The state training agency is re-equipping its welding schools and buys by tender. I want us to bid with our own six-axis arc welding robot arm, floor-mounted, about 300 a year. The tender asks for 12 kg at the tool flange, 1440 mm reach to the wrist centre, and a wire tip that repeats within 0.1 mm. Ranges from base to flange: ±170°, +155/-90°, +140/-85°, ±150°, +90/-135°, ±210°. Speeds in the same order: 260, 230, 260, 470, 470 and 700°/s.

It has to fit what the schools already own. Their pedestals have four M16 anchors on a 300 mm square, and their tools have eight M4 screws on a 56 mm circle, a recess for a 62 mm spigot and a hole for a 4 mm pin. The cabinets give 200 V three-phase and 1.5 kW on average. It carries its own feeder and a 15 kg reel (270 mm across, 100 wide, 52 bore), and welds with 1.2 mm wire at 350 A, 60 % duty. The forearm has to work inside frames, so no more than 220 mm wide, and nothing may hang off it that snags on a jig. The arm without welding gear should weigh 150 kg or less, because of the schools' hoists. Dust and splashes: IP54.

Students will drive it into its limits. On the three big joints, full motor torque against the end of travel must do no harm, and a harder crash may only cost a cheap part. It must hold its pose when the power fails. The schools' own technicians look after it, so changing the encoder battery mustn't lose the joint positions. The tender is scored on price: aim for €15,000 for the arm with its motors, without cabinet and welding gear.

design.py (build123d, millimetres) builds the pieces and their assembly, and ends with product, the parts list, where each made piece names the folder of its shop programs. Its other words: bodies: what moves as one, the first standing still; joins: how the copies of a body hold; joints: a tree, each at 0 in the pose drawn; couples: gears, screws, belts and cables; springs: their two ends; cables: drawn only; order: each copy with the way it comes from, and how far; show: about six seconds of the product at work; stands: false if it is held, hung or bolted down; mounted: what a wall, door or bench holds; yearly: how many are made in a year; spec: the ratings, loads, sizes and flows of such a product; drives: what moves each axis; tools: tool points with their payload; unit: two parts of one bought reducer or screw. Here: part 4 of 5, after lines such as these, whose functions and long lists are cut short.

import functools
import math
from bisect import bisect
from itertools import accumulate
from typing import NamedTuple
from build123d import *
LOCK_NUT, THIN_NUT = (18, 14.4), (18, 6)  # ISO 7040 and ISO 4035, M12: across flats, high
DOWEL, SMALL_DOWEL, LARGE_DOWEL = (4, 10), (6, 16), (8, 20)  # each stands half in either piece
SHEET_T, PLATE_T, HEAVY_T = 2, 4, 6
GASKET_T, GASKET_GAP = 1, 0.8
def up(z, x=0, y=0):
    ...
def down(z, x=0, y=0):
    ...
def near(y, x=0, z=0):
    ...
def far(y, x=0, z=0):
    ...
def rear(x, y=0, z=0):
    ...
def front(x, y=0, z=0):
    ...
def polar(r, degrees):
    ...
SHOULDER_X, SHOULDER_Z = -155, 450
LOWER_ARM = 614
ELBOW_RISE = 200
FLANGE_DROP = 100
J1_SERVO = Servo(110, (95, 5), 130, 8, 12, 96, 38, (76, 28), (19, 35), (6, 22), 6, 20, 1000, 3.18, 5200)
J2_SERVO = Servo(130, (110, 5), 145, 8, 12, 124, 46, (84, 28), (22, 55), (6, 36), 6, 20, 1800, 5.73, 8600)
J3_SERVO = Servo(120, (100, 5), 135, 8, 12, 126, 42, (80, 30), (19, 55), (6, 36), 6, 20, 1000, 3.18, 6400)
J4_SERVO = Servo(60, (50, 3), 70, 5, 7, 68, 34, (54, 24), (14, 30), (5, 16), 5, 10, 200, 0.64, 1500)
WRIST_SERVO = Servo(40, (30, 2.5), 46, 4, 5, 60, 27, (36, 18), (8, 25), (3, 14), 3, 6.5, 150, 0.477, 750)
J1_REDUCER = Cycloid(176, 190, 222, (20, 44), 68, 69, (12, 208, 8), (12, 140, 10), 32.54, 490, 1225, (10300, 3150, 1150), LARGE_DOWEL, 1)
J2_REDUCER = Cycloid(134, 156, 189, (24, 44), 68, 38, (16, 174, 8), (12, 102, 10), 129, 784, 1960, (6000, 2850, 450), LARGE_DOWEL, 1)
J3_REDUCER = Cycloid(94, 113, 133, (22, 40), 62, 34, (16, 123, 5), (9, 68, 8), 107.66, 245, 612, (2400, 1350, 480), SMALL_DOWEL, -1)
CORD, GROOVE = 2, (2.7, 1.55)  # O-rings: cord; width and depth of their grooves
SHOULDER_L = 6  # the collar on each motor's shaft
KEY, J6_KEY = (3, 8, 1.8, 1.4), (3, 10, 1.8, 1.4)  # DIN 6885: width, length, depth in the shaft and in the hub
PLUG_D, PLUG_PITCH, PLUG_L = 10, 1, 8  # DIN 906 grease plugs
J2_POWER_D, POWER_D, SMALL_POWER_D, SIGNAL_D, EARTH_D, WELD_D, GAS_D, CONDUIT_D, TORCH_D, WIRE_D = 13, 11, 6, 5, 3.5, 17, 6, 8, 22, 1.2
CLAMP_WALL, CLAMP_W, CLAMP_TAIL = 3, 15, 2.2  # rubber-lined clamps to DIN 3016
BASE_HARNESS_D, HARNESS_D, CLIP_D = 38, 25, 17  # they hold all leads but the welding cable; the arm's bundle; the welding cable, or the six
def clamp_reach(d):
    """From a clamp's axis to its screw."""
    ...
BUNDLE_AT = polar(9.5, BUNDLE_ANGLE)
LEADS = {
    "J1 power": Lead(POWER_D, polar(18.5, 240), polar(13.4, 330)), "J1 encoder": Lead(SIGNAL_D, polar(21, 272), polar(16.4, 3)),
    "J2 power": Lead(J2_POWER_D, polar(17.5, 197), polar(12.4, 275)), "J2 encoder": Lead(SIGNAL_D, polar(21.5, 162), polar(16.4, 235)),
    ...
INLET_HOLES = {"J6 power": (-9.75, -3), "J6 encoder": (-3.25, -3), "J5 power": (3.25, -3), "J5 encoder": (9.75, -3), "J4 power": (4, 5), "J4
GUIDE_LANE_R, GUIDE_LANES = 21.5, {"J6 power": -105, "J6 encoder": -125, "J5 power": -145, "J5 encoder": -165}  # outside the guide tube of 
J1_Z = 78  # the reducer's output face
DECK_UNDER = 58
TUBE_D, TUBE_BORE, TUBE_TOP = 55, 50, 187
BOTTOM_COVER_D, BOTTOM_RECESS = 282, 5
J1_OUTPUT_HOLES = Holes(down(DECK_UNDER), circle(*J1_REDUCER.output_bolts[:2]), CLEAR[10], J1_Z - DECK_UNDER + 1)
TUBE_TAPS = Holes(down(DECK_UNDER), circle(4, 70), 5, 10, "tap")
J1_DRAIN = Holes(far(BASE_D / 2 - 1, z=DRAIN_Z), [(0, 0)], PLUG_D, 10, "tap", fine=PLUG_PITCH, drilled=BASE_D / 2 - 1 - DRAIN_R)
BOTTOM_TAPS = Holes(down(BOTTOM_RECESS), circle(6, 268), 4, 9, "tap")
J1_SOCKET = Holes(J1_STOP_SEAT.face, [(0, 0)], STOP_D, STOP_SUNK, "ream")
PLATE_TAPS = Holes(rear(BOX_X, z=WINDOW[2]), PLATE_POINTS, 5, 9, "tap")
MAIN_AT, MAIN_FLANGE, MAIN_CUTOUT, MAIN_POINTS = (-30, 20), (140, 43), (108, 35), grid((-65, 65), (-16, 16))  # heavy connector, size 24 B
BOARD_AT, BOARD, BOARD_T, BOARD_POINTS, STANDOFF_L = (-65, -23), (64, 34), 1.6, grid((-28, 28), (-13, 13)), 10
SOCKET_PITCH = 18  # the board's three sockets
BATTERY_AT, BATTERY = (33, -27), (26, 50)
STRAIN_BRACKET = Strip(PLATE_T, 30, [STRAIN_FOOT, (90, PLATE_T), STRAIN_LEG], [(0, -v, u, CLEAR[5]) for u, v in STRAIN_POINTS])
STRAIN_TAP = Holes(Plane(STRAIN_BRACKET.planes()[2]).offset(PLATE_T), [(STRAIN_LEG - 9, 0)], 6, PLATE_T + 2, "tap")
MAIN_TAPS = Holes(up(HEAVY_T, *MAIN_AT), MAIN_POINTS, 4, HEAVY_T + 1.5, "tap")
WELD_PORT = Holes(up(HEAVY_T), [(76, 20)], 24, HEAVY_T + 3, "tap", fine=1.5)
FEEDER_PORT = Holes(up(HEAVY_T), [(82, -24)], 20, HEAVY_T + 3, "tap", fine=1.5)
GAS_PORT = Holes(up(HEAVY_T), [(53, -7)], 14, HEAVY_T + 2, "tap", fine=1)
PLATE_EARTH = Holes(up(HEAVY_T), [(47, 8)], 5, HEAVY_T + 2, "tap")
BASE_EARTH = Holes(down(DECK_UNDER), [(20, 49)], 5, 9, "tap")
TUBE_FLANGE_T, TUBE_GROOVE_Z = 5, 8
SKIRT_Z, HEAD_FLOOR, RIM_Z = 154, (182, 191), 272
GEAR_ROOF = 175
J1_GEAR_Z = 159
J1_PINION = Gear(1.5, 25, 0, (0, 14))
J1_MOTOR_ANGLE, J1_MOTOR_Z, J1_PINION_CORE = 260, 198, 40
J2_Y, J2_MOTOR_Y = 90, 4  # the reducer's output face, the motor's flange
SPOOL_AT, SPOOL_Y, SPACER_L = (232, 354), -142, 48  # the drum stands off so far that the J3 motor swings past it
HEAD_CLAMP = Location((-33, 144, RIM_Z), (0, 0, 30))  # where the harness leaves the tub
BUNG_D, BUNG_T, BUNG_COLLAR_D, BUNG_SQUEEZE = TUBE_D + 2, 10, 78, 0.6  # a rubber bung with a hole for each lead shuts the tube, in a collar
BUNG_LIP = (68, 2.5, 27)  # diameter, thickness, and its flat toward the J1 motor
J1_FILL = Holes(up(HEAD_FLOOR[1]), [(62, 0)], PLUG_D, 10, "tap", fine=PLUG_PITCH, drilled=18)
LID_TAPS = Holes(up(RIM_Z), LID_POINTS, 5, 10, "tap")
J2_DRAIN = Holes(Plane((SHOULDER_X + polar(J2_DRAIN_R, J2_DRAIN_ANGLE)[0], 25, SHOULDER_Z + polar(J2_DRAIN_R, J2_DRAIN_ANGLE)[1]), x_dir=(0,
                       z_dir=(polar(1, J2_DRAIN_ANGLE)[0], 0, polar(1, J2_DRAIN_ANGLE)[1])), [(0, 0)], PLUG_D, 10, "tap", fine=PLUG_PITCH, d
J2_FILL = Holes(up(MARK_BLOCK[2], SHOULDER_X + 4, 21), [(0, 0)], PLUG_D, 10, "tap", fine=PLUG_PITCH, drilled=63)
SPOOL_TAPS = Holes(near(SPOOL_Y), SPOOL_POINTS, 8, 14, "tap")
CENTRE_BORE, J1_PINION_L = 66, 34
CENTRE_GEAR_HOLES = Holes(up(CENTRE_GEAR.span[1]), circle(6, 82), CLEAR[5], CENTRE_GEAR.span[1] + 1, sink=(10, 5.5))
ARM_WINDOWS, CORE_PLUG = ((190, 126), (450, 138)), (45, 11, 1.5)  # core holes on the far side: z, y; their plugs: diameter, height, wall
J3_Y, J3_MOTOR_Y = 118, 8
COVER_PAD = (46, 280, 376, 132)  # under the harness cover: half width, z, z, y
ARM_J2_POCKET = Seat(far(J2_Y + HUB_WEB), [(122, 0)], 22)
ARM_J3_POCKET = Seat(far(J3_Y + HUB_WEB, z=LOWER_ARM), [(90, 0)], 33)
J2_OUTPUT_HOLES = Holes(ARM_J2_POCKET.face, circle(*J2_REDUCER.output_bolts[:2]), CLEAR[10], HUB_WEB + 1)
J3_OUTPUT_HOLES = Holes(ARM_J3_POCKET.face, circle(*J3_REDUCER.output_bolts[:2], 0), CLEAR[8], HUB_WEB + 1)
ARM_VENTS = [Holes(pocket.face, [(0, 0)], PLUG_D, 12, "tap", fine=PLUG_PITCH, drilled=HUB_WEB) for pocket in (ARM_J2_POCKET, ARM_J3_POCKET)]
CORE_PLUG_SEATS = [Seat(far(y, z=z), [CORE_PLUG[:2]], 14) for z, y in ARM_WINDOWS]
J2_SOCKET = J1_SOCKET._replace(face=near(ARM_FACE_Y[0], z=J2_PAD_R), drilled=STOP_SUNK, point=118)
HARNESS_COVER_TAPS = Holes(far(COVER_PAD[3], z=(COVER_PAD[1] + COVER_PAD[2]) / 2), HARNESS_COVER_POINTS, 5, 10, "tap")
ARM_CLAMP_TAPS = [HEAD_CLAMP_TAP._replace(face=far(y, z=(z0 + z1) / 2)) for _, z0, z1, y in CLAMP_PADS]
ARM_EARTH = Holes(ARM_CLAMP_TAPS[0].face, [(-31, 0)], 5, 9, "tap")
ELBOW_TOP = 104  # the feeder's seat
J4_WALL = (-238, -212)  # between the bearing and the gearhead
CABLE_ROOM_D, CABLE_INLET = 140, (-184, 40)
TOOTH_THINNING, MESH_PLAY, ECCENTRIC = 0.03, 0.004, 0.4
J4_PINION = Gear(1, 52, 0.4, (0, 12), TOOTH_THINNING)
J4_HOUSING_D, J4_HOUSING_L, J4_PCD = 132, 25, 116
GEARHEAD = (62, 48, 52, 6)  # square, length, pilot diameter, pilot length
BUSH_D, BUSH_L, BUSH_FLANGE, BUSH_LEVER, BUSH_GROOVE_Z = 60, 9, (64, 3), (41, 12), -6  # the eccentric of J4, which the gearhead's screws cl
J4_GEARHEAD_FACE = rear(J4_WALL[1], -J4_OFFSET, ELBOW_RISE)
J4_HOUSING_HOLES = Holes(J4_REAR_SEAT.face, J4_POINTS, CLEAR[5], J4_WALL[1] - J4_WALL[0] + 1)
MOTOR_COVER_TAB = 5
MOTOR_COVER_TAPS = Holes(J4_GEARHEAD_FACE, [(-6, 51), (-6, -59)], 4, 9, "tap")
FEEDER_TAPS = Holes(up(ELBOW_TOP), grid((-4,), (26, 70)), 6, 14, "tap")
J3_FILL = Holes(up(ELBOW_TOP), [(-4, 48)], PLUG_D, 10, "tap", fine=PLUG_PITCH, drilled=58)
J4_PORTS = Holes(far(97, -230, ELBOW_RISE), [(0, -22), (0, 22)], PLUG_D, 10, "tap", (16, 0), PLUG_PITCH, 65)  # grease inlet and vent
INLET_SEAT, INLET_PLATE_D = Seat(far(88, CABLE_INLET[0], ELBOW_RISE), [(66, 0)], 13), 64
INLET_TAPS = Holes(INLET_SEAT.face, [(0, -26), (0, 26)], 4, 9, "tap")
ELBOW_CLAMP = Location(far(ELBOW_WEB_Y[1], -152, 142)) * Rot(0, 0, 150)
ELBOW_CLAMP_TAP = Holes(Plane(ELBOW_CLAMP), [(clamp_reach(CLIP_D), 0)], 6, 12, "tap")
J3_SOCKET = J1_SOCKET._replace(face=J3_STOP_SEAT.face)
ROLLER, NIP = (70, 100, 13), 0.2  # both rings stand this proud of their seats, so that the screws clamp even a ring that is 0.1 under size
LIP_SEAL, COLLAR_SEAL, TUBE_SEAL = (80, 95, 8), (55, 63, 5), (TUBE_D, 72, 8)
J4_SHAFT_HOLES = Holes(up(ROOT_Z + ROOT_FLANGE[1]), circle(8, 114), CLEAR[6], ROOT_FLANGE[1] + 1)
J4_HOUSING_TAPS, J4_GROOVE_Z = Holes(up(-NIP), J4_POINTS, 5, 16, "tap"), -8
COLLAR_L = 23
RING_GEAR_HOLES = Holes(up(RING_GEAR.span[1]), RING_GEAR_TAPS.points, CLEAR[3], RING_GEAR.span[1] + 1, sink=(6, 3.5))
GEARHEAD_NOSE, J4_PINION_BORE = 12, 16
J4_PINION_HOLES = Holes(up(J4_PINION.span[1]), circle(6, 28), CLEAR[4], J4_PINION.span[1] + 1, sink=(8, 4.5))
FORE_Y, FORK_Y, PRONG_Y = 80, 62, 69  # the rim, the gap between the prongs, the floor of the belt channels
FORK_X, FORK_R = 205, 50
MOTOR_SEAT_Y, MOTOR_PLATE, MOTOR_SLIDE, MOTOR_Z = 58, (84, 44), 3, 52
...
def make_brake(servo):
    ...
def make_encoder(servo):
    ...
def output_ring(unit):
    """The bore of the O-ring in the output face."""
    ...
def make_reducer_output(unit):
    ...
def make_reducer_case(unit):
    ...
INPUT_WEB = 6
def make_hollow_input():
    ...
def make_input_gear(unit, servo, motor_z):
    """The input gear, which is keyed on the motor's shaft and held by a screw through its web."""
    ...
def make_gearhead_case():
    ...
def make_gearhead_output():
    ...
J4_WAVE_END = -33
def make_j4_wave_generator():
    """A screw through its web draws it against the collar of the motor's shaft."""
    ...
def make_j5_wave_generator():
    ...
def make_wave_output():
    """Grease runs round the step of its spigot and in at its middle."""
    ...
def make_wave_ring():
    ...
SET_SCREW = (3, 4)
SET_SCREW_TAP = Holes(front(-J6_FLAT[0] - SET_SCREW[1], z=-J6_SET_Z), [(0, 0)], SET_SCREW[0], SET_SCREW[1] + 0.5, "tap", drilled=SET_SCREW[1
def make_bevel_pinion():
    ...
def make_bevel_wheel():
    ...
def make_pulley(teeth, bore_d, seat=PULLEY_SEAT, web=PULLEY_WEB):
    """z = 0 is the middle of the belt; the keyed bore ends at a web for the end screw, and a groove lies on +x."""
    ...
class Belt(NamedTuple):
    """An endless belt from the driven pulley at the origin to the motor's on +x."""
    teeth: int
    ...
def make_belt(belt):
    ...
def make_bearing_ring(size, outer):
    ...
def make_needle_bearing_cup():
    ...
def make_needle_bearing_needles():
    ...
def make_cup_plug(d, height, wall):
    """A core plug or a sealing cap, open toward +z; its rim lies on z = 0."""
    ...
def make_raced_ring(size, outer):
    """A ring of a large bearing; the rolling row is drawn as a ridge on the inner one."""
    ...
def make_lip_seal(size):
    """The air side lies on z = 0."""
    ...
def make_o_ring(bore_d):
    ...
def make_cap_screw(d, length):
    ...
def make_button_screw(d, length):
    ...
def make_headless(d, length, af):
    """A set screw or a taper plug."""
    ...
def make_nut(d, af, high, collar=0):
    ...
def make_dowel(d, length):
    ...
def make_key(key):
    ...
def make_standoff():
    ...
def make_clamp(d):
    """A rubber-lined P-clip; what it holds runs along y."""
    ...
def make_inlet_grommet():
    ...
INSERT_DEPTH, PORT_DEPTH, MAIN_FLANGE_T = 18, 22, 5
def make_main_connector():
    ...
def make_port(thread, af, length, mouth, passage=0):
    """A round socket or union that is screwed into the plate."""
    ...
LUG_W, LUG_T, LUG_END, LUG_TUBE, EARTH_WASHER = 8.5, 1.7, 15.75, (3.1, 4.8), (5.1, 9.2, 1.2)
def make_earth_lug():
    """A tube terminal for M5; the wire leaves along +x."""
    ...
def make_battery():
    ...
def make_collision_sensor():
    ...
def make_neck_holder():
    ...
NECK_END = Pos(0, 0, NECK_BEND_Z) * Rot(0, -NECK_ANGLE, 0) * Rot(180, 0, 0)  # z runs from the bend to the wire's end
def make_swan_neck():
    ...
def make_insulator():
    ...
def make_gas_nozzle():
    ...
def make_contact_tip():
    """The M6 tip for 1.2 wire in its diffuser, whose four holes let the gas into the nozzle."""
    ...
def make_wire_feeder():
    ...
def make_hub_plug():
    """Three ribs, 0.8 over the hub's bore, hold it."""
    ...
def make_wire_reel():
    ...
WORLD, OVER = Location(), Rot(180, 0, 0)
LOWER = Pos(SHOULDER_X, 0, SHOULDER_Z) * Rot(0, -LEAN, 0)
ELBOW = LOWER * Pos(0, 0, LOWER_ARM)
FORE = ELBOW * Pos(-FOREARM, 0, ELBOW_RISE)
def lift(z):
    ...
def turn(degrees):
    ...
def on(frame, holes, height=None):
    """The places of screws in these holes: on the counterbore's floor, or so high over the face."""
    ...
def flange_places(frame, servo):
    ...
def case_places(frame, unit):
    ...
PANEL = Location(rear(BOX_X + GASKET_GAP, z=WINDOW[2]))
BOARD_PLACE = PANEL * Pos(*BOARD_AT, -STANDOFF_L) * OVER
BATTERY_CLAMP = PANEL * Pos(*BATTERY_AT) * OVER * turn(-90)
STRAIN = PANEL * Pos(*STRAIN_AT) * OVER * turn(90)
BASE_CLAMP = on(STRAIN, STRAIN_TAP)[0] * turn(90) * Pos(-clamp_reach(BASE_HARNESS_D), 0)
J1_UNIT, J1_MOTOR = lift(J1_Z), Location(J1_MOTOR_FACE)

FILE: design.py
J1_INPUT, J1_ROTOR = J1_UNIT * turn(J1_MOTOR_ANGLE), J1_MOTOR * turn(180 / J1_PINION.teeth)
CENTRE_PLACE, J1_PINION_PLACE = J1_INPUT * lift(J1_GEAR_Z - J1_Z), J1_ROTOR * lift(-SHOULDER_L - J1_PINION_L)
J2_UNIT, J2_OUTPUT, J2_MOTOR = Location(near(J2_Y, SHOULDER_X, SHOULDER_Z)), LOWER * Location(near(J2_Y)), Location(near(J2_MOTOR_Y, SHOULDER_X, SHOULDER_Z))
J3_UNIT, J3_MOTOR = ELBOW * Location(near(J3_Y)), ELBOW * Location(near(J3_MOTOR_Y))
J4_STACK, J6_STACK = ELBOW * Location(rear(J4_WALL[0], z=ELBOW_RISE)), FORE * lift(ROLLER_Z)
STACKS = [J4_STACK, J6_STACK]
J4_UNIT = ELBOW * Location(J4_GEARHEAD_FACE)
J4_MOTOR, J4_OUTPUT = J4_UNIT * lift(GEARHEAD[1]) * turn(-90), J4_UNIT * turn(180 / J4_PINION.teeth)
INLET_PLATE = ELBOW * Location(INLET_SEAT.face)
J4_PINION_PLACE = J4_OUTPUT * lift(-GEARHEAD_NOSE) * OVER

J5_AXIS, J6_AXIS = FORE * Location(far(0)), FORE * Location(near(0))
BEVEL_TURN = 180 / BEVEL_TEETH[0]
J5_SLOPE, J6_SLOPE = (math.degrees(math.atan2(MOTOR_Z, x)) for x in (J5_MOTOR_X, J6_MOTOR_X))
BELTS = [Belt(J5_BELT, J5_TEETH, J5_SPAN, J5_SLOPE), Belt(J6_BELT, J6_TEETH, J6_SPAN, BEVEL_TURN - J6_SLOPE)]
BELT_PLACES = [J5_AXIS * turn(-J5_SLOPE) * lift(BELT_Y), J6_AXIS * turn(J6_SLOPE) * lift(BELT_Y)]
INPUTS = [J5_AXIS, J6_AXIS * turn(BEVEL_TURN)]
MOTOR_PULLEYS = [place * Pos(belt.span, 0) * turn(belt.motor_groove) for place, belt in zip(BELT_PLACES, BELTS)]
WRIST_ROTORS = [place * lift(MOTOR_SEAT_Y - BELT_Y) * OVER for place in MOTOR_PULLEYS]
WRIST_MOTORS = [FORE * Location(near(MOTOR_SEAT_Y, J5_MOTOR_X, MOTOR_Z)), FORE * Location(far(-MOTOR_SEAT_Y, J6_MOTOR_X, MOTOR_Z)) * turn(180)]
INPUT_BEARINGS = [J5_AXIS * lift(z) for z in (J5_INNER, PULLEY_SEAT - INPUT_BEARING[2])]
TRUNNION_BEARINGS = [J6_AXIS * lift(z) for z in (TRUNNION_INNER, J6_PULLEY_SEAT - TRUNNION_BEARING[2])]
J6_SLEEVE = FORE * Pos(0, -J6_OFFSET)
J6_UPRIGHT = J6_SLEEVE * turn(90)
KEYS = [axis * Location(rear(d / 2 - KEY[2], z=z)) * turn(90) for axis, d, z in ((INPUTS[0], WAVE_BORE, KEY_Z[0]), (INPUTS[0], INPUT_BEARING[0], KEY_Z[1]), (INPUTS[1], TRUNNION_BEARING[0], J6_INPUT_KEY_Z))]
BEVEL_KEY = J6_UPRIGHT * Location(rear(NEEDLE[0] / 2 - J6_KEY[2], z=J6_KEY_Z)) * turn(90)
SLEEVE_BEARING, NEEDLE_BEARING = J6_UPRIGHT * lift(SLEEVE_STEP), J6_UPRIGHT * lift(NEEDLE_Z)
SHIMS = [J6_AXIS * lift(TRUNNION_INNER - SHIM[2]), J6_UPRIGHT * lift(SLEEVE_Z[1])]
HATCH_PLACE = FORE * Location(HATCH_TAPS.face)
FLANGE_HOUSING = FORE * lift(WRIST_Z[0])
GUARDS = [FLANGE_HOUSING * Location(side(at, z=(FLANGE_RIM[1] - FLANGE_HOUSING_L) / 2)) for side, at in ((front, -WRIST[0] / 2), (near, -WRIST[1] / 2), (rear, WRIST[0] / 2), (far, WRIST[1] / 2))]
MOUNT = FORE * lift(-FLANGE_DROP) * OVER
SENSOR = MOUNT * lift(MOUNT_L)

BRACKET = ELBOW * Pos(BRACKET_END, BRACKET_MID, ELBOW_TOP) * turn(180)
SPOOL = Location(near(SPOOL_Y - SPACER_L, *SPOOL_AT))
DRUM_FLOOR = SPOOL * lift(SPOOL_BRACKET_T + SHEET_T)
DRUM = DRUM_FLOOR * Location(Plane((*polar(DRUM_R, DRUM_OPEN[0]), DRUM_W / 2), x_dir=(*polar(1, DRUM_OPEN[0] - 90), 0), z_dir=(*polar(-1, DRUM_OPEN[0]), 0)))
SPRING_Z = (HUB_FLOOR + WASHER_T, HUB_FLOOR + WASHER_T + DRAG_SPRING[4])
COUPLING_PLACE = DRUM * SPOOL_DRUM.planes()[5] * Pos(COUPLING_AT, 0) * OVER
CLAMPS = [HEAD_CLAMP, *[LOWER * Location(holes.face) for holes in ARM_CLAMP_TAPS]]
CLIPS = [*[clamp * Pos(clamp_reach(HARNESS_D) + clamp_reach(CLIP_D), 0, CLAMP_TAIL) * turn(180) for clamp in CLAMPS], ELBOW * ELBOW_CLAMP]
EARTHS = [PANEL * Pos(*PLATE_EARTH.points[0]) * turn(90) * OVER, on(WORLD, BASE_EARTH)[0] * turn(180), on(LOWER, ARM_EARTH)[0] * turn(90)]
STOPS = [frame * Location(holes.face) for frame, holes in ((WORLD, J1_SOCKET), (LOWER, J2_SOCKET), (ELBOW, J3_SOCKET))]
LARGE_DOWELS = [on(output, unit.dowel_hole(up(0)), -LARGE_DOWEL[1] / 2)[0] for output, unit in ((J1_UNIT, J1_REDUCER), (J2_OUTPUT, J2_REDUCER))]
SMALL_DOWELS = [on(frame, holes, -SMALL_DOWEL[1] / 2)[0] for frame, holes in ((J3_UNIT, J3_REDUCER.dowel_hole(up(0))), (FORE, ROOT_DOWEL))]
PLUGS = [place for frame, holes in ((WORLD, J1_DRAIN), (WORLD, J1_FILL), (WORLD, J2_DRAIN), (WORLD, J2_FILL), (LOWER, ARM_VENTS[0]), (LOWER, ARM_VENTS[1]), (ELBOW, J3_FILL), (ELBOW, J4_PORTS),
                                     *[(FORE, holes) for holes in J6_PORTS + CHEEK_PORTS]) for place in on(frame, holes, -0.5)]

O_RINGS = {  # bore, place
    "Tube O-ring": (TUBE_D - 2 * CORD, lift(DECK_UNDER + TUBE_GROOVE_Z)),
    "J4 housing O-ring": (J4_HOUSING_D - 2 * CORD, J4_STACK * lift(J4_GROOVE_Z)),
    "J4 gearhead O-ring": (GEARHEAD[2] - 2 * CORD, J4_UNIT * lift(0.5 - GEARHEAD[3] / 2)),
    "J4 eccentric O-ring": (BUSH_D - 2 * CORD, J4_UNIT * Pos(0, ECCENTRIC, BUSH_GROOVE_Z)),
    **{f"{joint} {name} O-ring": value for joint, unit, servo, output, case, motor in (("J1", J1_REDUCER, J1_SERVO, J1_UNIT, J1_UNIT, J1_MOTOR), ("J2", J2_REDUCER, J2_SERVO, J2_OUTPUT, J2_UNIT, J2_MOTOR), ("J3", J3_REDUCER, J3_SERVO, J3_UNIT, J3_UNIT, J3_MOTOR))
       for name, value in (("output", (output_ring(unit), output * lift(GROOVE[1] / 2))), ("case", (unit.body_d - 2 * CORD, case * lift(unit.height - 12))), ("motor", (servo.pilot[0] + 3, motor * lift(GROOVE[1] / 2))))}}

BUTTON_SCREWS = {  # thread, length, places
    "Bottom cover screw": (4, 8, on(WORLD, BOTTOM_TAPS, SHEET_T)),
    "Lid screw": (5, 10, on(WORLD, LID_TAPS, SHEET_T)),
    "Harness cover screw": (5, 10, on(LOWER, HARNESS_COVER_TAPS, SHEET_T)),
    "Inlet screw": (4, 8, on(ELBOW, INLET_TAPS, SHEET_T)),
    "Guide screw": (4, 8, on(FORE, GUIDE_TAPS, GUIDE_FLANGE_T)),
    "Hatch screw": (4, 8, on(FORE, HATCH_TAPS, GASKET_GAP + SHEET_T)),
    "J6 pulley screw": (4, 8, [INPUTS[1] * lift(BELT_Y + J6_PULLEY_WEB[1])]),
    "Drive pin screw": (5, 12, on(DRUM_FLOOR, DRIVE_PIN_HOLE)),
    "Spool screw": (8, 70, on(WORLD, SPOOL_TAPS, SPACER_L + SPOOL_BRACKET_T + SHEET_T)),
}
CAP_SCREWS = {
    "Tube screw": (5, 12, on(WORLD, TUBE_TAPS, TUBE_FLANGE_T)),
    "Plate screw": (5, 14, on(WORLD, PLATE_TAPS, GASKET_GAP + HEAVY_T)),
    "Connector screw": (4, 10, on(PANEL, MAIN_TAPS, MAIN_FLANGE_T)),
    "Board screw": (3, 6, [BOARD_PLACE * Pos(u, v, BOARD_T) for u, v in BOARD_POINTS]),
    "Battery screw": (6, 8, [BATTERY_CLAMP * Pos(clamp_reach(BATTERY[0]), 0, CLAMP_TAIL)]),
    "Plate earth screw": (5, 8, [EARTHS[0] * lift(LUG_T + EARTH_WASHER[2])]),
    "Earth screw": (5, 10, [place * lift(LUG_T + EARTH_WASHER[2]) for place in EARTHS[1:]]),
    "Strain screw": (5, 10, [STRAIN * Pos(along, y, PLATE_T) for _, along, y, _ in STRAIN_BRACKET.holes]),
    "Base clamp screw": (6, 8, on(STRAIN, STRAIN_TAP, CLAMP_TAIL)),
    "Clamp screw": (6, 16, [clamp * Pos(clamp_reach(HARNESS_D), 0, 2 * CLAMP_TAIL) for clamp in CLAMPS]),
    "Clip screw": (6, 12, on(ELBOW, ELBOW_CLAMP_TAP, CLAMP_TAIL)),
    "J1 output screw": (10, 35, on(WORLD, J1_OUTPUT_HOLES)),
    "J1 case screw": (8, 35, case_places(J1_UNIT, J1_REDUCER)),
    "Centre gear screw": (5, 16, on(CENTRE_PLACE, CENTRE_GEAR_HOLES)),
    "J1 pinion screw": (6, 20, [J1_PINION_PLACE * lift(-PLATE_T) * OVER]),
    "J1 motor screw": (8, 20, flange_places(J1_MOTOR, J1_SERVO)),
    "J2 case screw": (8, 35, case_places(J2_UNIT, J2_REDUCER)),
    "J2 motor screw": (8, 20, flange_places(J2_MOTOR, J2_SERVO)),

    "J2 output screw": (10, 35, on(LOWER, J2_OUTPUT_HOLES, PLATE_T)),
    "Input gear screw": (6, 16, [motor * lift(-servo.shaft[1] - INPUT_WEB) * OVER for motor, servo in ((J2_MOTOR, J2_SERVO), (J3_MOTOR, J3_SERVO))]),
    "J3 case screw": (5, 30, case_places(J3_UNIT, J3_REDUCER)),
    "J3 motor screw": (8, 25, flange_places(J3_MOTOR, J3_SERVO)),
    "J3 output screw": (8, 35, on(LOWER, J3_OUTPUT_HOLES, PLATE_T)),
    "J4 housing screw": (5, 40, on(ELBOW, J4_HOUSING_HOLES)),
    "J4 motor screw": (5, 70, flange_places(J4_MOTOR, J4_SERVO)),
    "Generator screw": (5, 12, [J4_MOTOR * lift(J4_WAVE_END) * OVER]),
    "Motor cover screw": (4, 12, on(ELBOW, MOTOR_COVER_TAPS, MOTOR_COVER_TAB)),
    "J4 pinion screw": (4, 16, on(J4_PINION_PLACE, J4_PINION_HOLES)),
    "J4 gear screw": (3, 16, on(J4_STACK, RING_GEAR_HOLES)),
    "Root screw": (6, 20, on(J4_STACK, J4_SHAFT_HOLES)),
    "J5 motor screw": (4, 10, flange_places(WRIST_MOTORS[0], WRIST_SERVO)),
    "J6 motor screw": (4, 10, flange_places(WRIST_MOTORS[1], WRIST_SERVO)),
    "J5 plate screw": (4, 12, on(FORE, MOTOR_PLATE_TAPS[1], PLATE_T)),
    "J6 plate screw": (4, 12, on(FORE, MOTOR_PLATE_TAPS[0], PLATE_T)),
    "Motor pulley screw": (3, 8, [place * lift(PULLEY_WEB[1]) for place in MOTOR_PULLEYS]),
    "Pulley screw": (4, 50, [INPUTS[0] * lift(BELT_Y + PULLEY_WEB[1])]),
    "Rocker screw": (4, ROCKER_L, on(FORE, ROCKER_HOLES, ROCKER_L + ROCKER_HOLES.face.origin.X - ROCKER_X)),
    "J5 output screw": (3, 16, on(FORE, WAVE_TAPS, WAVE_UNIT[1])),
    "J5 ring screw": (3, 16, on(J5_AXIS, J5_RING_HOLES)),
    "J5 housing screw": (3, 10, on(J5_AXIS, J5_FLANGE_HOLES)),
    "Trunnion screw": (3, 20, on(J6_AXIS, TRUNNION_HOLES)),
    "Near cover screw": (4, 16, on(FORE, COVER_HOLES[0])),
    "Far cover screw": (4, 16, on(FORE, COVER_HOLES[1])),
    "J6 gear screw": (3, 16, on(J6_STACK, RING_GEAR_HOLES)),
    "Flange housing screw": (4, 30, on(FLANGE_HOUSING, FLANGE_HOLES)),
    "Mount screw": (4, 16, on(MOUNT, MOUNT_HOLES)),
    "Sensor screw": (4, 20, on(MOUNT, SENSOR_TAPS, SENSOR_FLANGE)),
    "Bracket screw": (6, 16, on(ELBOW, FEEDER_TAPS, HEAVY_T)),
    "Feeder screw": (6, 16, on(ELBOW, FEEDER_HOLES, HEAVY_T)),
}
# The screws of the joints are class 12.9, and all are set with thread-lock, which also seals those that pass into a grease room.
# Flange sealant closes the clamped faces that have no room for an O-ring: ring gears, J4 housing, flange housing, trunnion and motor plates
SCREWS = CAP_SCREWS | BUTTON_SCREWS


def screws(name):
    d, length, places = SCREWS[name]
    screw = (make_cap_screw if name in CAP_SCREWS else make_button_screw)(d, length)
    return [place * screw for place in places]


def o_ring(name):
    return O_RINGS[name][1] * make_o_ring(O_RINGS[name][0])


# ---------------------------------------------------------------- cables

AXES = {"x": (1, 0, 0), "y": (0, 1, 0), "z": (0, 0, 1)}
FRAMES = {"base": WORLD, "head": WORLD, "lower arm": LOWER, "elbow": ELBOW, "forearm": FORE, "wrist": FORE, "flange": FORE}
BEND = 3.1  # times the diameter


def spot(frame, *xyz):
    return [round(v, 3) for v in (frame * Pos(*xyz or (0, 0, 0))).position]


def way(frame, axis="+z"):
    """A direction of the frame, given by its name or as a vector."""
    local = Vector(AXES[axis[1]]) * int(axis[0] + "1") if isinstance(axis, str) else Vector(axis)
    return [round(v, 6) for v in (frame * Pos(local)).position - frame.position]


def station(body, at, heading, frame=None):
    return [body, spot(frame or FRAMES[body], *at), [round(v, 4) for v in Vector(way(frame or FRAMES[body], heading)).normalized()]]


def route(body, *pairs):
    return [station(body, at, heading) for at, heading in pairs]


def clamped(body, clamp, d, sense, at=(0, 0)):
    """Straight through a clamp, along its y or against it."""
    return [station(body, (at[0], end * sense * CLAMP_W / 2, d / 2 + CLAMP_WALL + at[1]), (0, sense, 0), clamp) for end in (-1, 1)]


def lane(stations, offset):
    """The stations of one cable in a bundle: so far from its middle where it stands upright, and carried round the bends without twist."""
    out, before, side = [], Vector(0, 0, 1), Vector(offset)
    for body, at, heading in stations:
        now = Vector(heading)
        side -= (before + now) * (side.dot(now) / (1 + before.dot(now)))
        out.append([body, [round(v, 3) for v in Vector(at) + side], heading])
        before = now
    return out


# From the foot of the tube back to the plate's clamp. This loop takes the twist of J1, and gives the plate 150 to be drawn out by.
LOOP_HEADING, WELD_HEADING = -40, 144
LOOP = [station("base", (0, 0, 0), (*polar(1, LOOP_HEADING), 0)), *route("base", ((0, 110, 38), (-1, 0, -0.1)), ((137, 41, 40), (-0.82, 0.55, -0.1))), *clamped("base", BASE_CLAMP, BASE_HARNESS_D, -1)[::-1]]
COVER_MID = COVER_PAD[3] + HARNESS_D / 2 + 1
TRUNK = [*route("head", ((*BUNDLE_AT, 222), "+z"), ((-8, 76, RIM_Z + 20), (-0.2, 0.95, 0.1))), *clamped("head", CLAMPS[0], HARNESS_D, 1), station("head", (-90, 200, 350), (-0.6, 0.25, 0.75)),
         station("lower arm", (0, 180, 15), (0, -0.4, 0.9)), *clamped("lower arm", CLAMPS[1], HARNESS_D, -1), *route("lower arm", *[((0, COVER_MID, z), "+z") for z in COVER_PAD[1:3]]),
         *clamped("lower arm", CLAMPS[2], HARNESS_D, -1), station("lower arm", (0, 196, LOWER_ARM - 6), (-0.15, 0.1, 1)), station("elbow", (-90, 174, 94), (-0.55, -0.65, 0.5))]
AT_J2, AT_J3 = 6, 13  # how many of its stations lie before each branch


def up_the_tube(name, heading):
    """Round from the bottom cover into the J1 tube, and through the bung."""
    lead, foot = LEADS[name], DECK_UNDER - TUBE_FLANGE_T
    r = BEND * lead.d
    low, (du, dv) = max(foot - r, BOTTOM_RECESS + lead.d / 2 + 0.5), polar(1, heading)
    return [*route("base", ((lead.tube[0] - r * du, lead.tube[1] - r * dv, low), (du, dv, 0)), ((*lead.tube, low + r), "+z")), *route("head", *[((*lead.tube, z), "+z") for z in (J1_MOTOR_Z - BUNG_T, J1_MOTOR_Z + BUNG_LIP[1])])]


def from_panel(name, at, depth, count=None):
    """From the connector plate through clamp, loop and tube, along so many stations of the trunk."""
    lead = LEADS[name]
    return [station("base", (*at, HEAVY_T - depth), "-z", PANEL), *lane(LOOP, lead.clamp)[:0:-1], *up_the_tube(name, LOOP_HEADING), *(lane(TRUNK, lead.arm)[:count] if lead.arm else [])]


def cable(name, stations):
    return {"d": LEADS[name].d, "finish": "black rubber", "through": stations}


def earth_lead(body, lug, *stations):
    return {"d": EARTH_D, "finish": "#8fb020 rubber", "through": [*stations, station(body, (LUG_END, 0, LUG_TUBE[1] / 2), "-x", lug)]}


def to_motor(name, between, body, frame, servo, count=None):
    joint, kind = name.split()
    entry, row = (power_entry(servo), -10) if kind == "power" else (encoder_entry(servo), 8)
    return cable(name, [*from_panel(name, (MAIN_AT[0] + 42 - 14 * MAIN_INSERT.index(joint), MAIN_AT[1] + row), INSERT_DEPTH, count), *between, station(body, entry, "+z", frame)])


def into_elbow(name):
    """Through the elbow's clip and the grommet of its cable room."""
    u, v = INLET_HOLES[name]
    return [*clamped("elbow", CLIPS[-1], CLIP_D, 1, polar((CLIP_D - SMALL_POWER_D) / 2, CLIP_LANES[name])), station("elbow", (u + 9, v + 17, 23), (-0.45, -0.9, 0), INLET_PLATE),
            *[station("elbow", (u, v, z), "-z", INLET_PLATE) for z in (4, -2)]]


# Each lead of J5 and J6 lies in its own plane of the cable room: along the wall, round a U, and back round the guide tube. J4 rolls the U along by 38 degrees each way, and twists nothing.
ROLL_R, ROLL_FROM, ROLL_U = 64, 30, 70  # the outer run: its radius, where it starts and where it turns back
ROLL_OUT = [(76, 0, 0), (21, 7.5, 42), (0, 24, 90)]  # a lead swings into its channel: degrees before it, advance, pitch angle


def through_j4(name):
    z, end, turn_r = CABLE_INLET[0] + INLET_HOLES[name][0] - J4_WALL[0], GUIDE_LANES[name], (ROLL_R - GUIDE_LANE_R) / 2

    def run(body, r, angle, sense, advance=0, pitch=0):
        along, ahead = polar(1, pitch)
        return station(body, (*polar(r, angle), z - advance), (*polar(along, angle + 90 * sense), -ahead), J4_STACK)

    bulge = Vector(polar(ROLL_R - turn_r, ROLL_U)) + Vector(polar(turn_r, ROLL_U + 90))
    return [*into_elbow(name), run("elbow", ROLL_R, ROLL_FROM, 1), run("elbow", ROLL_R, ROLL_U, 1), station("elbow", (bulge.X, bulge.Y, z), (*polar(-1, ROLL_U), 0), J4_STACK),
            *[run("elbow", GUIDE_LANE_R, angle, -1) for angle in (ROLL_U, (ROLL_U + end + ROLL_OUT[0][0]) / 2)], *[run("forearm", GUIDE_LANE_R, end + before, -1, advance, pitch) for before, advance, pitch in ROLL_OUT],
            run("forearm", GUIDE_LANE_R, end, -1, z - GUIDE_Z, 90)]


MAIN_INSERT = ["J2", "J1", "J3", "J4", "J5", "J6"]  # along the main connector, the thickest leads nearest the clamp
CLIP_LANES = {"J6 power": 0, "J4 encoder": 60, "J4 power": 120, "J5 encoder": 180, "J5 power": 240, "J6 encoder": 300}
EARTH_PINS = [(MAIN_AT[0] + 50, MAIN_AT[1] + v) for v in (13, -13, 0)]  # the main connector's earth terminal
FEEDER_ENDS = {port: station("elbow", (x, FEEDER_Y[1] + 12, z), "-y") for port, (x, z, _) in FEEDER_PORTS.items()}
WIRE_OFF = 10  # where the wire leaves the reel, as an angle
CABLES = [
    to_motor("J1 power", [], "head", J1_MOTOR, J1_SERVO),
    to_motor("J1 encoder", route("head", ((-3, -19, 270), "+z")), "head", J1_MOTOR, J1_SERVO),
    to_motor("J2 power", route("head", ((-25, 5, 305), (-0.2, -0.1, 1)), ((-52, -22, 435), (-0.8, -0.1, 1))), "head", J2_MOTOR, J2_SERVO),
    to_motor("J2 encoder", route("head", ((-38, 8, 305), (-0.2, -0.1, 1)), ((-62, -30, 415), (-0.4, -0.3, 0.9)), ((-80, -80, SHOULDER_Z), "-y")), "head", J2_MOTOR, J2_SERVO),
    to_motor("J3 power", route("elbow", ((-14, 178, 130), (0, -0.6, 0.8)), ((4, 100, 168), (0.4, -0.9, -0.1)), ((70, 44, 108), (0.5, -0.4, -0.8)), ((88, 2, 42), (0, -0.85, -0.5))), "elbow", J3_MOTOR, J3_SERVO, AT_J3),
    to_motor("J3 encoder", route("elbow", ((-6, 184, 134), (0, -0.6, 0.8)), ((12, 104, 172), (0.4, -0.9, -0.1)), ((78, 48, 110), (0.5, -0.4, -0.8)), ((98, 4, 26), (0, -0.8, -0.6)), ((70, -70, 0), "-y")), "elbow", J3_MOTOR, J3_SERVO, AT_J3),
    to_motor("J4 power", [*into_elbow("J4 power"), *route("elbow", ((-180, 46, 182), (0, -0.85, -0.5)), ((-180, -28, 164), "-y"), ((-154, -55, 164), "+x"))], "elbow", J4_MOTOR, J4_SERVO),
    to_motor("J4 encoder", [*into_elbow("J4 encoder"), *route("elbow", ((-188, 46, 182), (0, -0.85, -0.5)), ((-188, -32, 164), "-y"), ((-156, -65, 164), "+x"))], "elbow", J4_MOTOR, J4_SERVO),
    to_motor("J5 power", [*through_j4("J5 power"), *route("forearm", ((318, -16, -16), (-1, 0.2, -0.3)), ((300, 8, -22), (0, 1, 0)), ((322, 36, 6), (0.3, 0.2, 1)), ((321, 36, 40), (-0.1, -0.1, 1)))], "forearm", WRIST_MOTORS[0], WRIST_SERVO),
    to_motor("J5 encoder", [*through_j4("J5 encoder"), *route("forearm", ((324, -17, 14), (-0.1, 0.2, 1)), ((321, -15, 34), (-0.1, 0, 1)))], "forearm", WRIST_MOTORS[0], WRIST_SERVO),
    to_motor("J6 power", [*through_j4("J6 power"), *route("forearm", ((300, -14, -26), (-1, -0.3, 0.1)), ((252, -32, 2), (-1, -0.2, 0.3)), ((226, -37, 34), (-0.1, -0.1, 1)))], "forearm", WRIST_MOTORS[1], WRIST_SERVO),
    to_motor("J6 encoder", [*through_j4("J6 encoder"), *route("forearm", ((300, 0, -16), (-1, 0.4, 0.1)), ((256, 20, 4), (-1, 0.1, 0.3)), ((227, 17, 32), (-0.1, 0, 1)))], "forearm", WRIST_MOTORS[1], WRIST_SERVO),
    cable("current", [  # it has a way of its own, and meets the other leads only in the tube; its loop at the shoulder bends on four diameters or more through all of J2
        station("base", (*WELD_PORT.points[0], HEAVY_T - PORT_DEPTH), "-z", PANEL), *route("base", ((236, 20, 104), (-0.2, -1, 0)), ((200, -70, 66), (-0.7, -0.3, -0.6)), ((124, -68, 32), (-1, 0.1, -0.25))), *up_the_tube("current", WELD_HEADING),
        *route("head", ((14, -4, 240), (0.05, 0.25, 1)), ((22, 96, RIM_Z + 26), (-0.1, 1, -0.05))), *clamped("head", CLIPS[0], CLIP_D, -1), station("head", (-88, 252, 330), (-0.65, 0.2, 0.75)),
        station("lower arm", (30, 214, 0), (0.1, -0.6, 0.8)), *clamped("lower arm", CLIPS[1], CLIP_D, 1), station("lower arm", (38, COVER_MID + 2, COVER_PAD[2]), "+z"), *clamped("lower arm", CLIPS[2], CLIP_D, 1),
        station("lower arm", (36, 200, LOWER_ARM - 6), (-0.15, 0.1, 1)), station("elbow", (-50, 196, 140), (-0.45, -0.2, 0.9)), FEEDER_ENDS["current"]]),
    cable("gas", [*from_panel("gas", GAS_PORT.points[0], PORT_DEPTH, AT_J3), station("elbow", (-80, 165, 140), (-0.45, -0.45, 0.75)), FEEDER_ENDS["gas"]]),
    cable("control", [*from_panel("control", FEEDER_PORT.points[0], PORT_DEPTH, AT_J3), station("elbow", (-42, 165, 140), (-0.3, -0.45, 0.85)), FEEDER_ENDS["control"]]),
    {"d": WIRE_D, "finish": "copper", "through": [station("head", (*polar(REEL_WOUND / 2 + WIRE_D / 2, WIRE_OFF), REEL_Z + REEL[1] / 2), (*polar(1, WIRE_OFF + 90), 0), DRUM_FLOOR), station("head", (0, 0, -PORT_DEPTH), "+z", COUPLING_PLACE)]},
    {"d": CONDUIT_D, "finish": "#6c066e rubber", "through": [  # the wire's conduit stands in a free arc of 1.8 m, which reaches through all of J2 and J3
        station("head", (0, 0, COUPLING_L), "+z", COUPLING_PLACE), station("head", (620, -190, 1180), (0.15, 0.2, 1)), station("lower arm", (540, -50, 1020), (-1, 0.2, 0)), station("elbow", (FEEDER_BACK + 10, 0, ELBOW_RISE), "-x")]},
    {"d": TORCH_D, "finish": "black rubber", "through": [  # wire, current, gas and the sensor's two cores
        station("elbow", (FEEDER_NOSE, 0, ELBOW_RISE), "-x"), station("forearm", (FORK_X + 10, 0, 0), "-x"), station("forearm", (74, 0, 32), "-x"), station("wrist", (0, 0, -46), "-z"),
        station("flange", (0, 0, -FLANGE_DROP - MOUNT_L + SENSOR_SPIGOT), "-z")]},
    earth_lead("base", EARTHS[0], station("base", (*EARTH_PINS[0], HEAVY_T - INSERT_DEPTH), "-z", PANEL), station("base", (34, 36, -27), (1, 0.3, 0), PANEL), station("base", (46, 39, -14), (0.1, -0.1, 1), PANEL)),
    earth_lead("base", EARTHS[1], station("base", (*EARTH_PINS[1], HEAVY_T - INSERT_DEPTH), "-z", PANEL),
               *route("base", ((225, -22, 78), (-1, -0.7, -0.3)), ((130, -70, 54), (-1, -0.4, -0.1)), ((-10, -118, 52), "-x"), ((-52, -86, 52), (0, 1, 0.1)), ((-32, -56, 54), (0.85, 0.5, 0)))),
    earth_lead("lower arm", EARTHS[2], *from_panel("earth", EARTH_PINS[2], INSERT_DEPTH, AT_J2)),
    {"d": 3, "finish": "red rubber", "through": [station("base", (BATTERY_AT[0] - BATTERY[1] / 2, BATTERY_AT[1], -16), "-x", PANEL), station("base", (-28, -25, -22), (-0.9, 0, -0.4), PANEL), station("base", (-51, -23, -30), "-x", PANEL),
                                                 station("base", (BOARD_AT[0], BOARD_AT[1], -STANDOFF_L - BOARD_T), "+z", PANEL)]},
    {"d": 3, "finish": "red rubber", "through": [station("base", (BOARD_AT[0] - SOCKET_PITCH, BOARD_AT[1], -STANDOFF_L - BOARD_T), "-z", PANEL), station("base", (BOARD_AT[0] - SOCKET_PITCH, -2, -34), "+y", PANEL),
                                                 station("base", (BOARD_AT[0] - SOCKET_PITCH + 3, MAIN_AT[1], HEAVY_T - INSERT_DEPTH), "+z", PANEL)]},
]


if __name__ == "__main__":
    wrist_stator, wrist_rotor, wrist_brake, wrist_encoder = (make(WRIST_SERVO) for make in (make_stator, make_rotor, make_brake, make_encoder))
    ring_gear, motor_plate, cover_gasket, guard_pad = make_ring_gear(), make_motor_plate(), make_cover_gasket(), make_guard_pad()
    stop_pin, stop_sleeve, large_dowel, small_dowel = make_stop_pin(), make_stop_sleeve(), make_dowel(*LARGE_DOWEL), make_dowel(*SMALL_DOWEL)
    roller_outer, roller_inner = make_raced_ring(ROLLER, True), make_raced_ring(ROLLER, False)
    input_outer, input_inner = make_bearing_ring(INPUT_BEARING, True), make_bearing_ring(INPUT_BEARING, False)
    trunnion_outer, trunnion_inner = make_bearing_ring(TRUNNION_BEARING, True), make_bearing_ring(TRUNNION_BEARING, False)
    lip_seal, collar_seal, motor_pulley, key, shim = make_lip_seal(LIP_SEAL), make_lip_seal(COLLAR_SEAL), make_pulley(MOTOR_TEETH, WRIST_SERVO.shaft[0]), make_key(KEY), ring(*SHIM)
    standoff, clamp, clip, lock_nut = make_standoff(), make_clamp(HARNESS_D), make_clamp(CLIP_D), make_nut(SPINDLE_THREAD, *LOCK_NUT, 4)
    plug, core_plug = make_headless(PLUG_D, PLUG_L, 5), make_cup_plug(*CORE_PLUG)
    earth_lug, earth_washer, spool_spacer = make_earth_lug(), ring(*EARTH_WASHER), make_spool_spacer()

    assembly = Compound(children=[
        WORLD * make_base(),  # Base-1
        lift(BOTTOM_RECESS - SHEET_T) * make_bottom_cover(),  # Bottom cover-1
        lift(DECK_UNDER) * make_cable_tube(),  # Cable tube-1
        Location(down(DECK_UNDER + PLATE_T)) * make_j1_clamp_ring(),  # J1 clamp ring-1
        lift(J1_MOTOR_Z) * make_tube_bung(),  # Tube bung-1
        PANEL * lift(-(GASKET_T + GASKET_GAP) / 2) * make_plate_gasket(),  # Plate gasket-1
        PANEL * make_connector_plate(),  # Connector plate-1
        PANEL * Pos(*MAIN_AT, HEAVY_T) * make_main_connector(),  # Main connector-1
        on(PANEL, WELD_PORT)[0] * make_port(WELD_PORT.d, 36, 26, 13),  # Welding socket-1
        on(PANEL, FEEDER_PORT)[0] * make_port(FEEDER_PORT.d, 25, 20, 17),  # Feeder socket-1
        on(PANEL, GAS_PORT)[0] * make_port(GAS_PORT.d, 17, 18, GAS_D, 4),  # Gas union-1
        *[BOARD_PLACE * Pos(u, v, -STANDOFF_L) * standoff for u, v in BOARD_POINTS],  # Standoff
        BOARD_PLACE * make_battery_board(),  # Battery board-1
        BATTERY_CLAMP * make_clamp(BATTERY[0]),  # Battery clamp-1
        BATTERY_CLAMP * lift(BATTERY[0] / 2 + CLAMP_WALL) * Rot(90, 0, 0) * make_battery(),  # Battery-1
        STRAIN * make_strain_bracket(),  # Strain bracket-1
        BASE_CLAMP * make_clamp(BASE_HARNESS_D),  # Base clamp-1
        *[place * stop_pin for place in STOPS],  # Stop pin
        *[place * stop_sleeve for place in STOPS[::2]],  # Stop sleeve
        STOPS[1] * make_stop_pad(),  # Stop pad-1
        *[place * large_dowel for place in LARGE_DOWELS],  # Large dowel
        *[place * small_dowel for place in SMALL_DOWELS],  # Small dowel
        *[place * plug for place in PLUGS],  # Grease plug
        *[place * clamp for place in CLAMPS],  # Harness clamp
        *[place * clip for place in CLIPS],  # Cable clip
        *[place * earth_lug for place in EARTHS],  # Earth lug
        *[place * lift(LUG_T) * earth_washer for place in EARTHS],  # Earth washer

        WORLD * make_turning_head(),  # Turning head-1
        lift(RIM_Z) * make_head_lid(),  # Head lid-1
        lift(GEAR_ROOF + TUBE_SEAL[2]) * OVER * make_lip_seal(TUBE_SEAL),  # Tube seal-1
        J1_UNIT * make_reducer_output(J1_REDUCER),  # J1 reducer output-1
        J1_UNIT * make_reducer_case(J1_REDUCER),  # J1 reducer case-1
        J1_INPUT * make_hollow_input(),  # J1 reducer input-1
        CENTRE_PLACE * make_centre_gear(),  # Centre gear-1
        J1_PINION_PLACE * make_j1_pinion(),  # J1 pinion-1
        J1_PINION_PLACE * lift(-PLATE_T) * make_end_washer(),  # End washer-1
        J1_MOTOR * make_stator(J1_SERVO),  # J1 stator-1
        J1_ROTOR * make_rotor(J1_SERVO),  # J1 rotor-1
        J1_MOTOR * make_brake(J1_SERVO),  # J1 brake-1
        J1_MOTOR * make_encoder(J1_SERVO),  # J1 encoder-1

        LOWER * make_lower_arm(),  # Lower arm-1
        *[LOWER * Location(seat.face) * core_plug for seat in CORE_PLUG_SEATS],  # Core plug
        LOWER * Location(ARM_J2_POCKET.face) * make_j2_clamp_ring(),  # J2 clamp ring-1
        LOWER * Location(ARM_J3_POCKET.face) * make_j3_clamp_ring(),  # J3 clamp ring-1
        LOWER * Location(HARNESS_COVER_TAPS.face) * Pos(-COVER_PAD[0], 0) * make_harness_cover(),  # Harness cover-1
        J2_OUTPUT * make_reducer_output(J2_REDUCER),  # J2 reducer output-1
        J2_UNIT * make_reducer_case(J2_REDUCER),  # J2 reducer case-1
        J2_UNIT * make_input_gear(J2_REDUCER, J2_SERVO, J2_Y - J2_MOTOR_Y),  # J2 reducer input-1
        J2_MOTOR * make_stator(J2_SERVO),  # J2 stator-1
        J2_MOTOR * make_rotor(J2_SERVO),  # J2 rotor-1
        J2_MOTOR * make_brake(J2_SERVO),  # J2 brake-1
        J2_MOTOR * make_encoder(J2_SERVO),  # J2 encoder-1

        ELBOW * make_elbow_housing(),  # Elbow housing-1
        INLET_PLATE * make_inlet_plate(),  # Inlet plate-1
        INLET_PLATE * make_inlet_grommet(),  # Inlet grommet-1
        J3_UNIT * make_reducer_output(J3_REDUCER),  # J3 reducer output-1
        J3_UNIT * make_reducer_case(J3_REDUCER),  # J3 reducer case-1
        J3_UNIT * make_input_gear(J3_REDUCER, J3_SERVO, J3_Y - J3_MOTOR_Y),  # J3 reducer input-1
        J3_MOTOR * make_stator(J3_SERVO),  # J3 stator-1
        J3_MOTOR * make_rotor(J3_SERVO),  # J3 rotor-1
        J3_MOTOR * make_brake(J3_SERVO),  # J3 brake-1
        J3_MOTOR * make_encoder(J3_SERVO),  # J3 encoder-1

        J4_STACK * make_j4_shaft(),  # J4 shaft-1
        J4_STACK * make_guide_tube(),  # Guide tube-1
        J4_STACK * make_j4_bearing_housing(),  # J4 bearing housing-1
        *[place * ring_gear for place in STACKS],  # Ring gear
        *[place * lift(-ROLLER[2]) * roller_outer for place in STACKS],  # Roller bearing outer ring
        *[place * lift(-ROLLER[2]) * roller_inner for place in STACKS],  # Roller bearing inner ring
        *[place * lift(-J4_HOUSING_L) * lip_seal for place in STACKS],  # Lip seal
        *[place * lift(COLLAR_L - 2) * OVER * collar_seal for place in STACKS],  # Collar seal
        J4_PINION_PLACE * make_j4_pinion(),  # J4 pinion-1
        J4_UNIT * make_j4_eccentric(),  # J4 eccentric-1
        J4_UNIT * make_gearhead_case(),  # J4 gearhead case-1
        J4_OUTPUT * make_gearhead_output(),  # J4 gearhead output-1
        J4_MOTOR * make_j4_wave_generator(),  # J4 wave generator-1
        J4_MOTOR * make_stator(J4_SERVO),  # J4 stator-1
        J4_MOTOR * make_rotor(J4_SERVO),  # J4 rotor-1
        J4_MOTOR * make_brake(J4_SERVO),  # J4 brake-1
        J4_MOTOR * make_encoder(J4_SERVO),  # J4 encoder-1
        J4_UNIT * make_j4_motor_cover(),  # J4 motor cover-1

        FORE * make_forearm(),  # Forearm-1
        FORE * make_near_belt_cover(),  # Near belt cover-1
        FORE * make_far_belt_cover(),  # Far belt cover-1
        HATCH_PLACE * lift((GASKET_GAP - GASKET_T) / 2) * make_hatch_gasket(),  # Hatch gasket-1
        HATCH_PLACE * lift(GASKET_GAP) * make_hatch(),  # Hatch-1
        *[FORE * Location(near(way * (FORE_Y + COVER_FACE) / 2 + GASKET_T / 2)) * cover_gasket for way in (-1, 1)],  # Cover gasket
        *[FORE * Location(holes.face) * motor_plate for holes in MOTOR_PLATE_TAPS[::-1]],  # Motor plate
        *[place * wrist_stator for place in WRIST_MOTORS],  # Wrist stator
        *[place * wrist_rotor for place in WRIST_ROTORS],  # Wrist rotor
        *[place * wrist_brake for place in WRIST_MOTORS],  # Wrist brake
        *[place * wrist_encoder for place in WRIST_MOTORS],  # Wrist encoder
        *[place * motor_pulley for place in MOTOR_PULLEYS],  # Motor pulley
        BELT_PLACES[0] * make_belt(BELTS[0]),  # J5 belt-1
        BELT_PLACES[1] * make_belt(BELTS[1]),  # J6 belt-1

        INPUTS[0] * lift(BELT_Y) * make_pulley(J5_TEETH, INPUT_BEARING[0]),  # J5 pulley-1
        INPUTS[1] * lift(BELT_Y) * make_pulley(J6_TEETH, TRUNNION_BEARING[0], J6_PULLEY_SEAT, J6_PULLEY_WEB),  # J6 pulley-1
        *[place * key for place in KEYS],  # Key
        BEVEL_KEY * make_key(J6_KEY),  # Bevel key-1
        *[place * input_outer for place in INPUT_BEARINGS],  # Input bearing outer ring
        *[place * input_inner for place in INPUT_BEARINGS],  # Input bearing inner ring
        INPUT_BEARINGS[0] * lift(INPUT_BEARING[2]) * make_j5_spacer(),  # J5 spacer-1
        *[place * trunnion_outer for place in TRUNNION_BEARINGS],  # Trunnion bearing outer ring
        *[place * trunnion_inner for place in TRUNNION_BEARINGS],  # Trunnion bearing inner ring
        TRUNNION_BEARINGS[0] * lift(TRUNNION_BEARING[2]) * make_j6_spacer(),  # J6 spacer-1
        *[place * shim for place in SHIMS],  # Shim

        J5_AXIS * make_j5_input_housing(),  # J5 input housing-1
        J5_AXIS * make_j5_input_shaft(),  # J5 input shaft-1
        J5_AXIS * make_wave_output(),  # J5 reducer output-1
        J5_AXIS * make_wave_ring(),  # J5 reducer ring-1
        J5_AXIS * make_j5_wave_generator(),  # J5 wave generator-1
        FORE * make_wrist_body(),  # Wrist body-1
        J5_AXIS * lift(CHEEK_Y - WAVE_SEAT.steps[1][1]) * make_cup_plug(*CHEEK_CAP, CORE_PLUG[2]),  # Cheek cap-1
        J6_AXIS * make_trunnion(),  # Trunnion-1
        J6_AXIS * lift(FORK_Y) * make_raced_ring(SUPPORT, True),  # Support bearing outer ring-1
        J6_AXIS * lift(FORK_Y) * make_raced_ring(SUPPORT, False),  # Support bearing inner ring-1

        INPUTS[1] * lift(J6_OFFSET) * make_bevel_pinion(),  # Bevel pinion-1
        J6_UPRIGHT * OVER * make_bevel_wheel(),  # Bevel wheel-1
        on(J6_UPRIGHT * OVER, SET_SCREW_TAP)[0] * make_headless(*SET_SCREW, 1.5),  # Set screw-1
        J6_SLEEVE * make_j6_sleeve(),  # J6 sleeve-1
        J6_UPRIGHT * make_j6_pinion_shaft(),  # J6 pinion shaft-1
        NEEDLE_BEARING * make_needle_bearing_cup(),  # Needle bearing cup-1
        NEEDLE_BEARING * make_needle_bearing_needles(),  # Needle bearing needles-1
        SLEEVE_BEARING * input_outer,  # Sleeve bearing outer ring-1
        SLEEVE_BEARING * input_inner,  # Sleeve bearing inner ring-1
        FLANGE_HOUSING * make_flange_housing(),  # Flange housing-1
        *[place * guard_pad for place in GUARDS],  # Guard pad
        J6_STACK * make_tool_flange(),  # Tool flange-1

        MOUNT * Pos(*TOOL_PIN.points[0], -DOWEL[1] / 2) * make_dowel(*DOWEL),  # Dowel-1
        MOUNT * make_torch_mount(),  # Torch mount-1
        SENSOR * make_collision_sensor(),  # Collision sensor-1
        SENSOR * lift(SENSOR_L) * make_neck_holder(),  # Neck holder-1
        FORE * make_swan_neck(),  # Swan neck-1
        FORE * NECK_END * make_insulator(),  # Insulator-1
        FORE * NECK_END * make_contact_tip(),  # Contact tip-1
        FORE * NECK_END * make_gas_nozzle(),  # Gas nozzle-1
        BRACKET * make_feeder_bracket(),  # Feeder bracket-1
        ELBOW * make_wire_feeder(),  # Wire feeder-1

        *[place * spool_spacer for place in on(WORLD, SPOOL_TAPS)],  # Spool spacer
        SPOOL * make_spool_bracket(),  # Spool bracket-1
        SPOOL * lift(SPOOL_BRACKET_T) * make_drum_back(),  # Drum back-1
        DRUM * make_spool_drum(),  # Spool drum-1
        COUPLING_PLACE * make_port(COUPLING.d, 17, COUPLING_L, CONDUIT_D, 3),  # Conduit coupling-1
        COUPLING_PLACE * lift(-DRUM_T) * OVER * make_nut(COUPLING.d, *THIN_NUT),  # Coupling nut-1
        DRUM_FLOOR * make_reel_spindle(),  # Reel spindle-1
        DRUM_FLOOR * lift(SPINDLE_Z[1]) * ring(JOURNAL_D + 0.5, *FRICTION),  # Friction washer-1
        DRUM_FLOOR * make_reel_hub(),  # Reel hub-1
        DRUM_FLOOR * Pos(DRIVE_R, 0, REEL_Z) * make_drive_pin(),  # Drive pin-1
        DRUM_FLOOR * lift(HUB_FLOOR) * ring(JOURNAL_D + 1, WASHER_D, WASHER_T),  # Thrust washer-1
        DRUM_FLOOR * lift(SPRING_Z[0]) * make_drag_spring(),  # Drag spring-1
        DRUM_FLOOR * lift(SPRING_Z[1]) * ring(SPINDLE_THREAD + 1, WASHER_D, WASHER_T),  # Spring washer-1
        *[place * lock_nut for place in (SPOOL * OVER, DRUM_FLOOR * lift(SPRING_Z[1] + WASHER_T))],  # Lock nut
        DRUM_FLOOR * lift(REEL_Z) * make_wire_reel(),  # Wire reel-1
        DRUM_FLOOR * make_reel_nut(),  # Reel nut-1
        DRUM_FLOOR * lift(HUB_END) * make_hub_plug(),  # Hub plug-1

        o_ring("Tube O-ring"),  # Tube O-ring-1
        o_ring("J4 housing O-ring"),  # J4 housing O-ring-1
        o_ring("J4 gearhead O-ring"),  # J4 gearhead O-ring-1
        o_ring("J4 eccentric O-ring"),  # J4 eccentric O-ring-1
        o_ring("J1 output O-ring"),  # J1 output O-ring-1
        o_ring("J1 case O-ring"),  # J1 case O-ring-1
        o_ring("J1 motor O-ring"),  # J1 motor O-ring-1
        o_ring("J2 output O-ring"),  # J2 output O-ring-1
        o_ring("J2 case O-ring"),  # J2 case O-ring-1
        o_ring("J2 motor O-ring"),  # J2 motor O-ring-1
        o_ring("J3 output O-ring"),  # J3 output O-ring-1
        o_ring("J3 case O-ring"),  # J3 case O-ring-1
        o_ring("J3 motor O-ring"),  # J3 motor O-ring-1

        *screws("Bottom cover screw"),  # Bottom cover screw
        *screws("Lid screw"),  # Lid screw
        *screws("Harness cover screw"),  # Harness cover screw
        *screws("Inlet screw"),  # Inlet screw
        *screws("Guide screw"),  # Guide screw
        *screws("Hatch screw"),  # Hatch screw
        *screws("J6 pulley screw"),  # J6 pulley screw
        *screws("Drive pin screw"),  # Drive pin screw
        *screws("Spool screw"),  # Spool screw
        *screws("Tube screw"),  # Tube screw
        *screws("Plate screw"),  # Plate screw
        *screws("Connector screw"),  # Connector screw
        *screws("Board screw"),  # Board screw
        *screws("Battery screw"),  # Battery screw
        *screws("Plate earth screw"),  # Plate earth screw
        *screws("Earth screw"),  # Earth screw
        *screws("Strain screw"),  # Strain screw
        *screws("Base clamp screw"),  # Base clamp screw
        *screws("Clamp screw"),  # Clamp screw
        *screws("Clip screw"),  # Clip screw
        *screws("J1 output screw"),  # J1 output screw
        *screws("J1 case screw"),  # J1 case screw
        *screws("Centre gear screw"),  # Centre gear screw
        *screws("J1 pinion screw"),  # J1 pinion screw
        *screws("J1 motor screw"),  # J1 motor screw
        *screws("J2 case screw"),  # J2 case screw
        *screws("J2 motor screw"),  # J2 motor screw
        *screws("J2 output screw"),  # J2 output screw
        *screws("Input gear screw"),  # Input gear screw
        *screws("J3 case screw"),  # J3 case screw
        *screws("J3 motor screw"),  # J3 motor screw
        *screws("J3 output screw"),  # J3 output screw
        *screws("J4 housing screw"),  # J4 housing screw
        *screws("J4 motor screw"),  # J4 motor screw
        *screws("Generator screw"),  # Generator screw
        *screws("Motor cover screw"),  # Motor cover screw
        *screws("J4 pinion screw"),  # J4 pinion screw
        *screws("J4 gear screw"),  # J4 gear screw
        *screws("Root screw"),  # Root screw
        *screws("J5 motor screw"),  # J5 motor screw
        *screws("J6 motor screw"),  # J6 motor screw
        *screws("J5 plate screw"),  # J5 plate screw
        *screws("J6 plate screw"),  # J6 plate screw
        *screws("Motor pulley screw"),  # Motor pulley screw
        *screws("Pulley screw"),  # Pulley screw
        *screws("Rocker screw"),  # Rocker screw
        *screws("J5 output screw"),  # J5 output screw
        *screws("J5 ring screw"),  # J5 ring screw
        *screws("J5 housing screw"),  # J5 housing screw
        *screws("Trunnion screw"),  # Trunnion screw
        *screws("Near cover screw"),  # Near cover screw
        *screws("Far cover screw"),  # Far cover screw
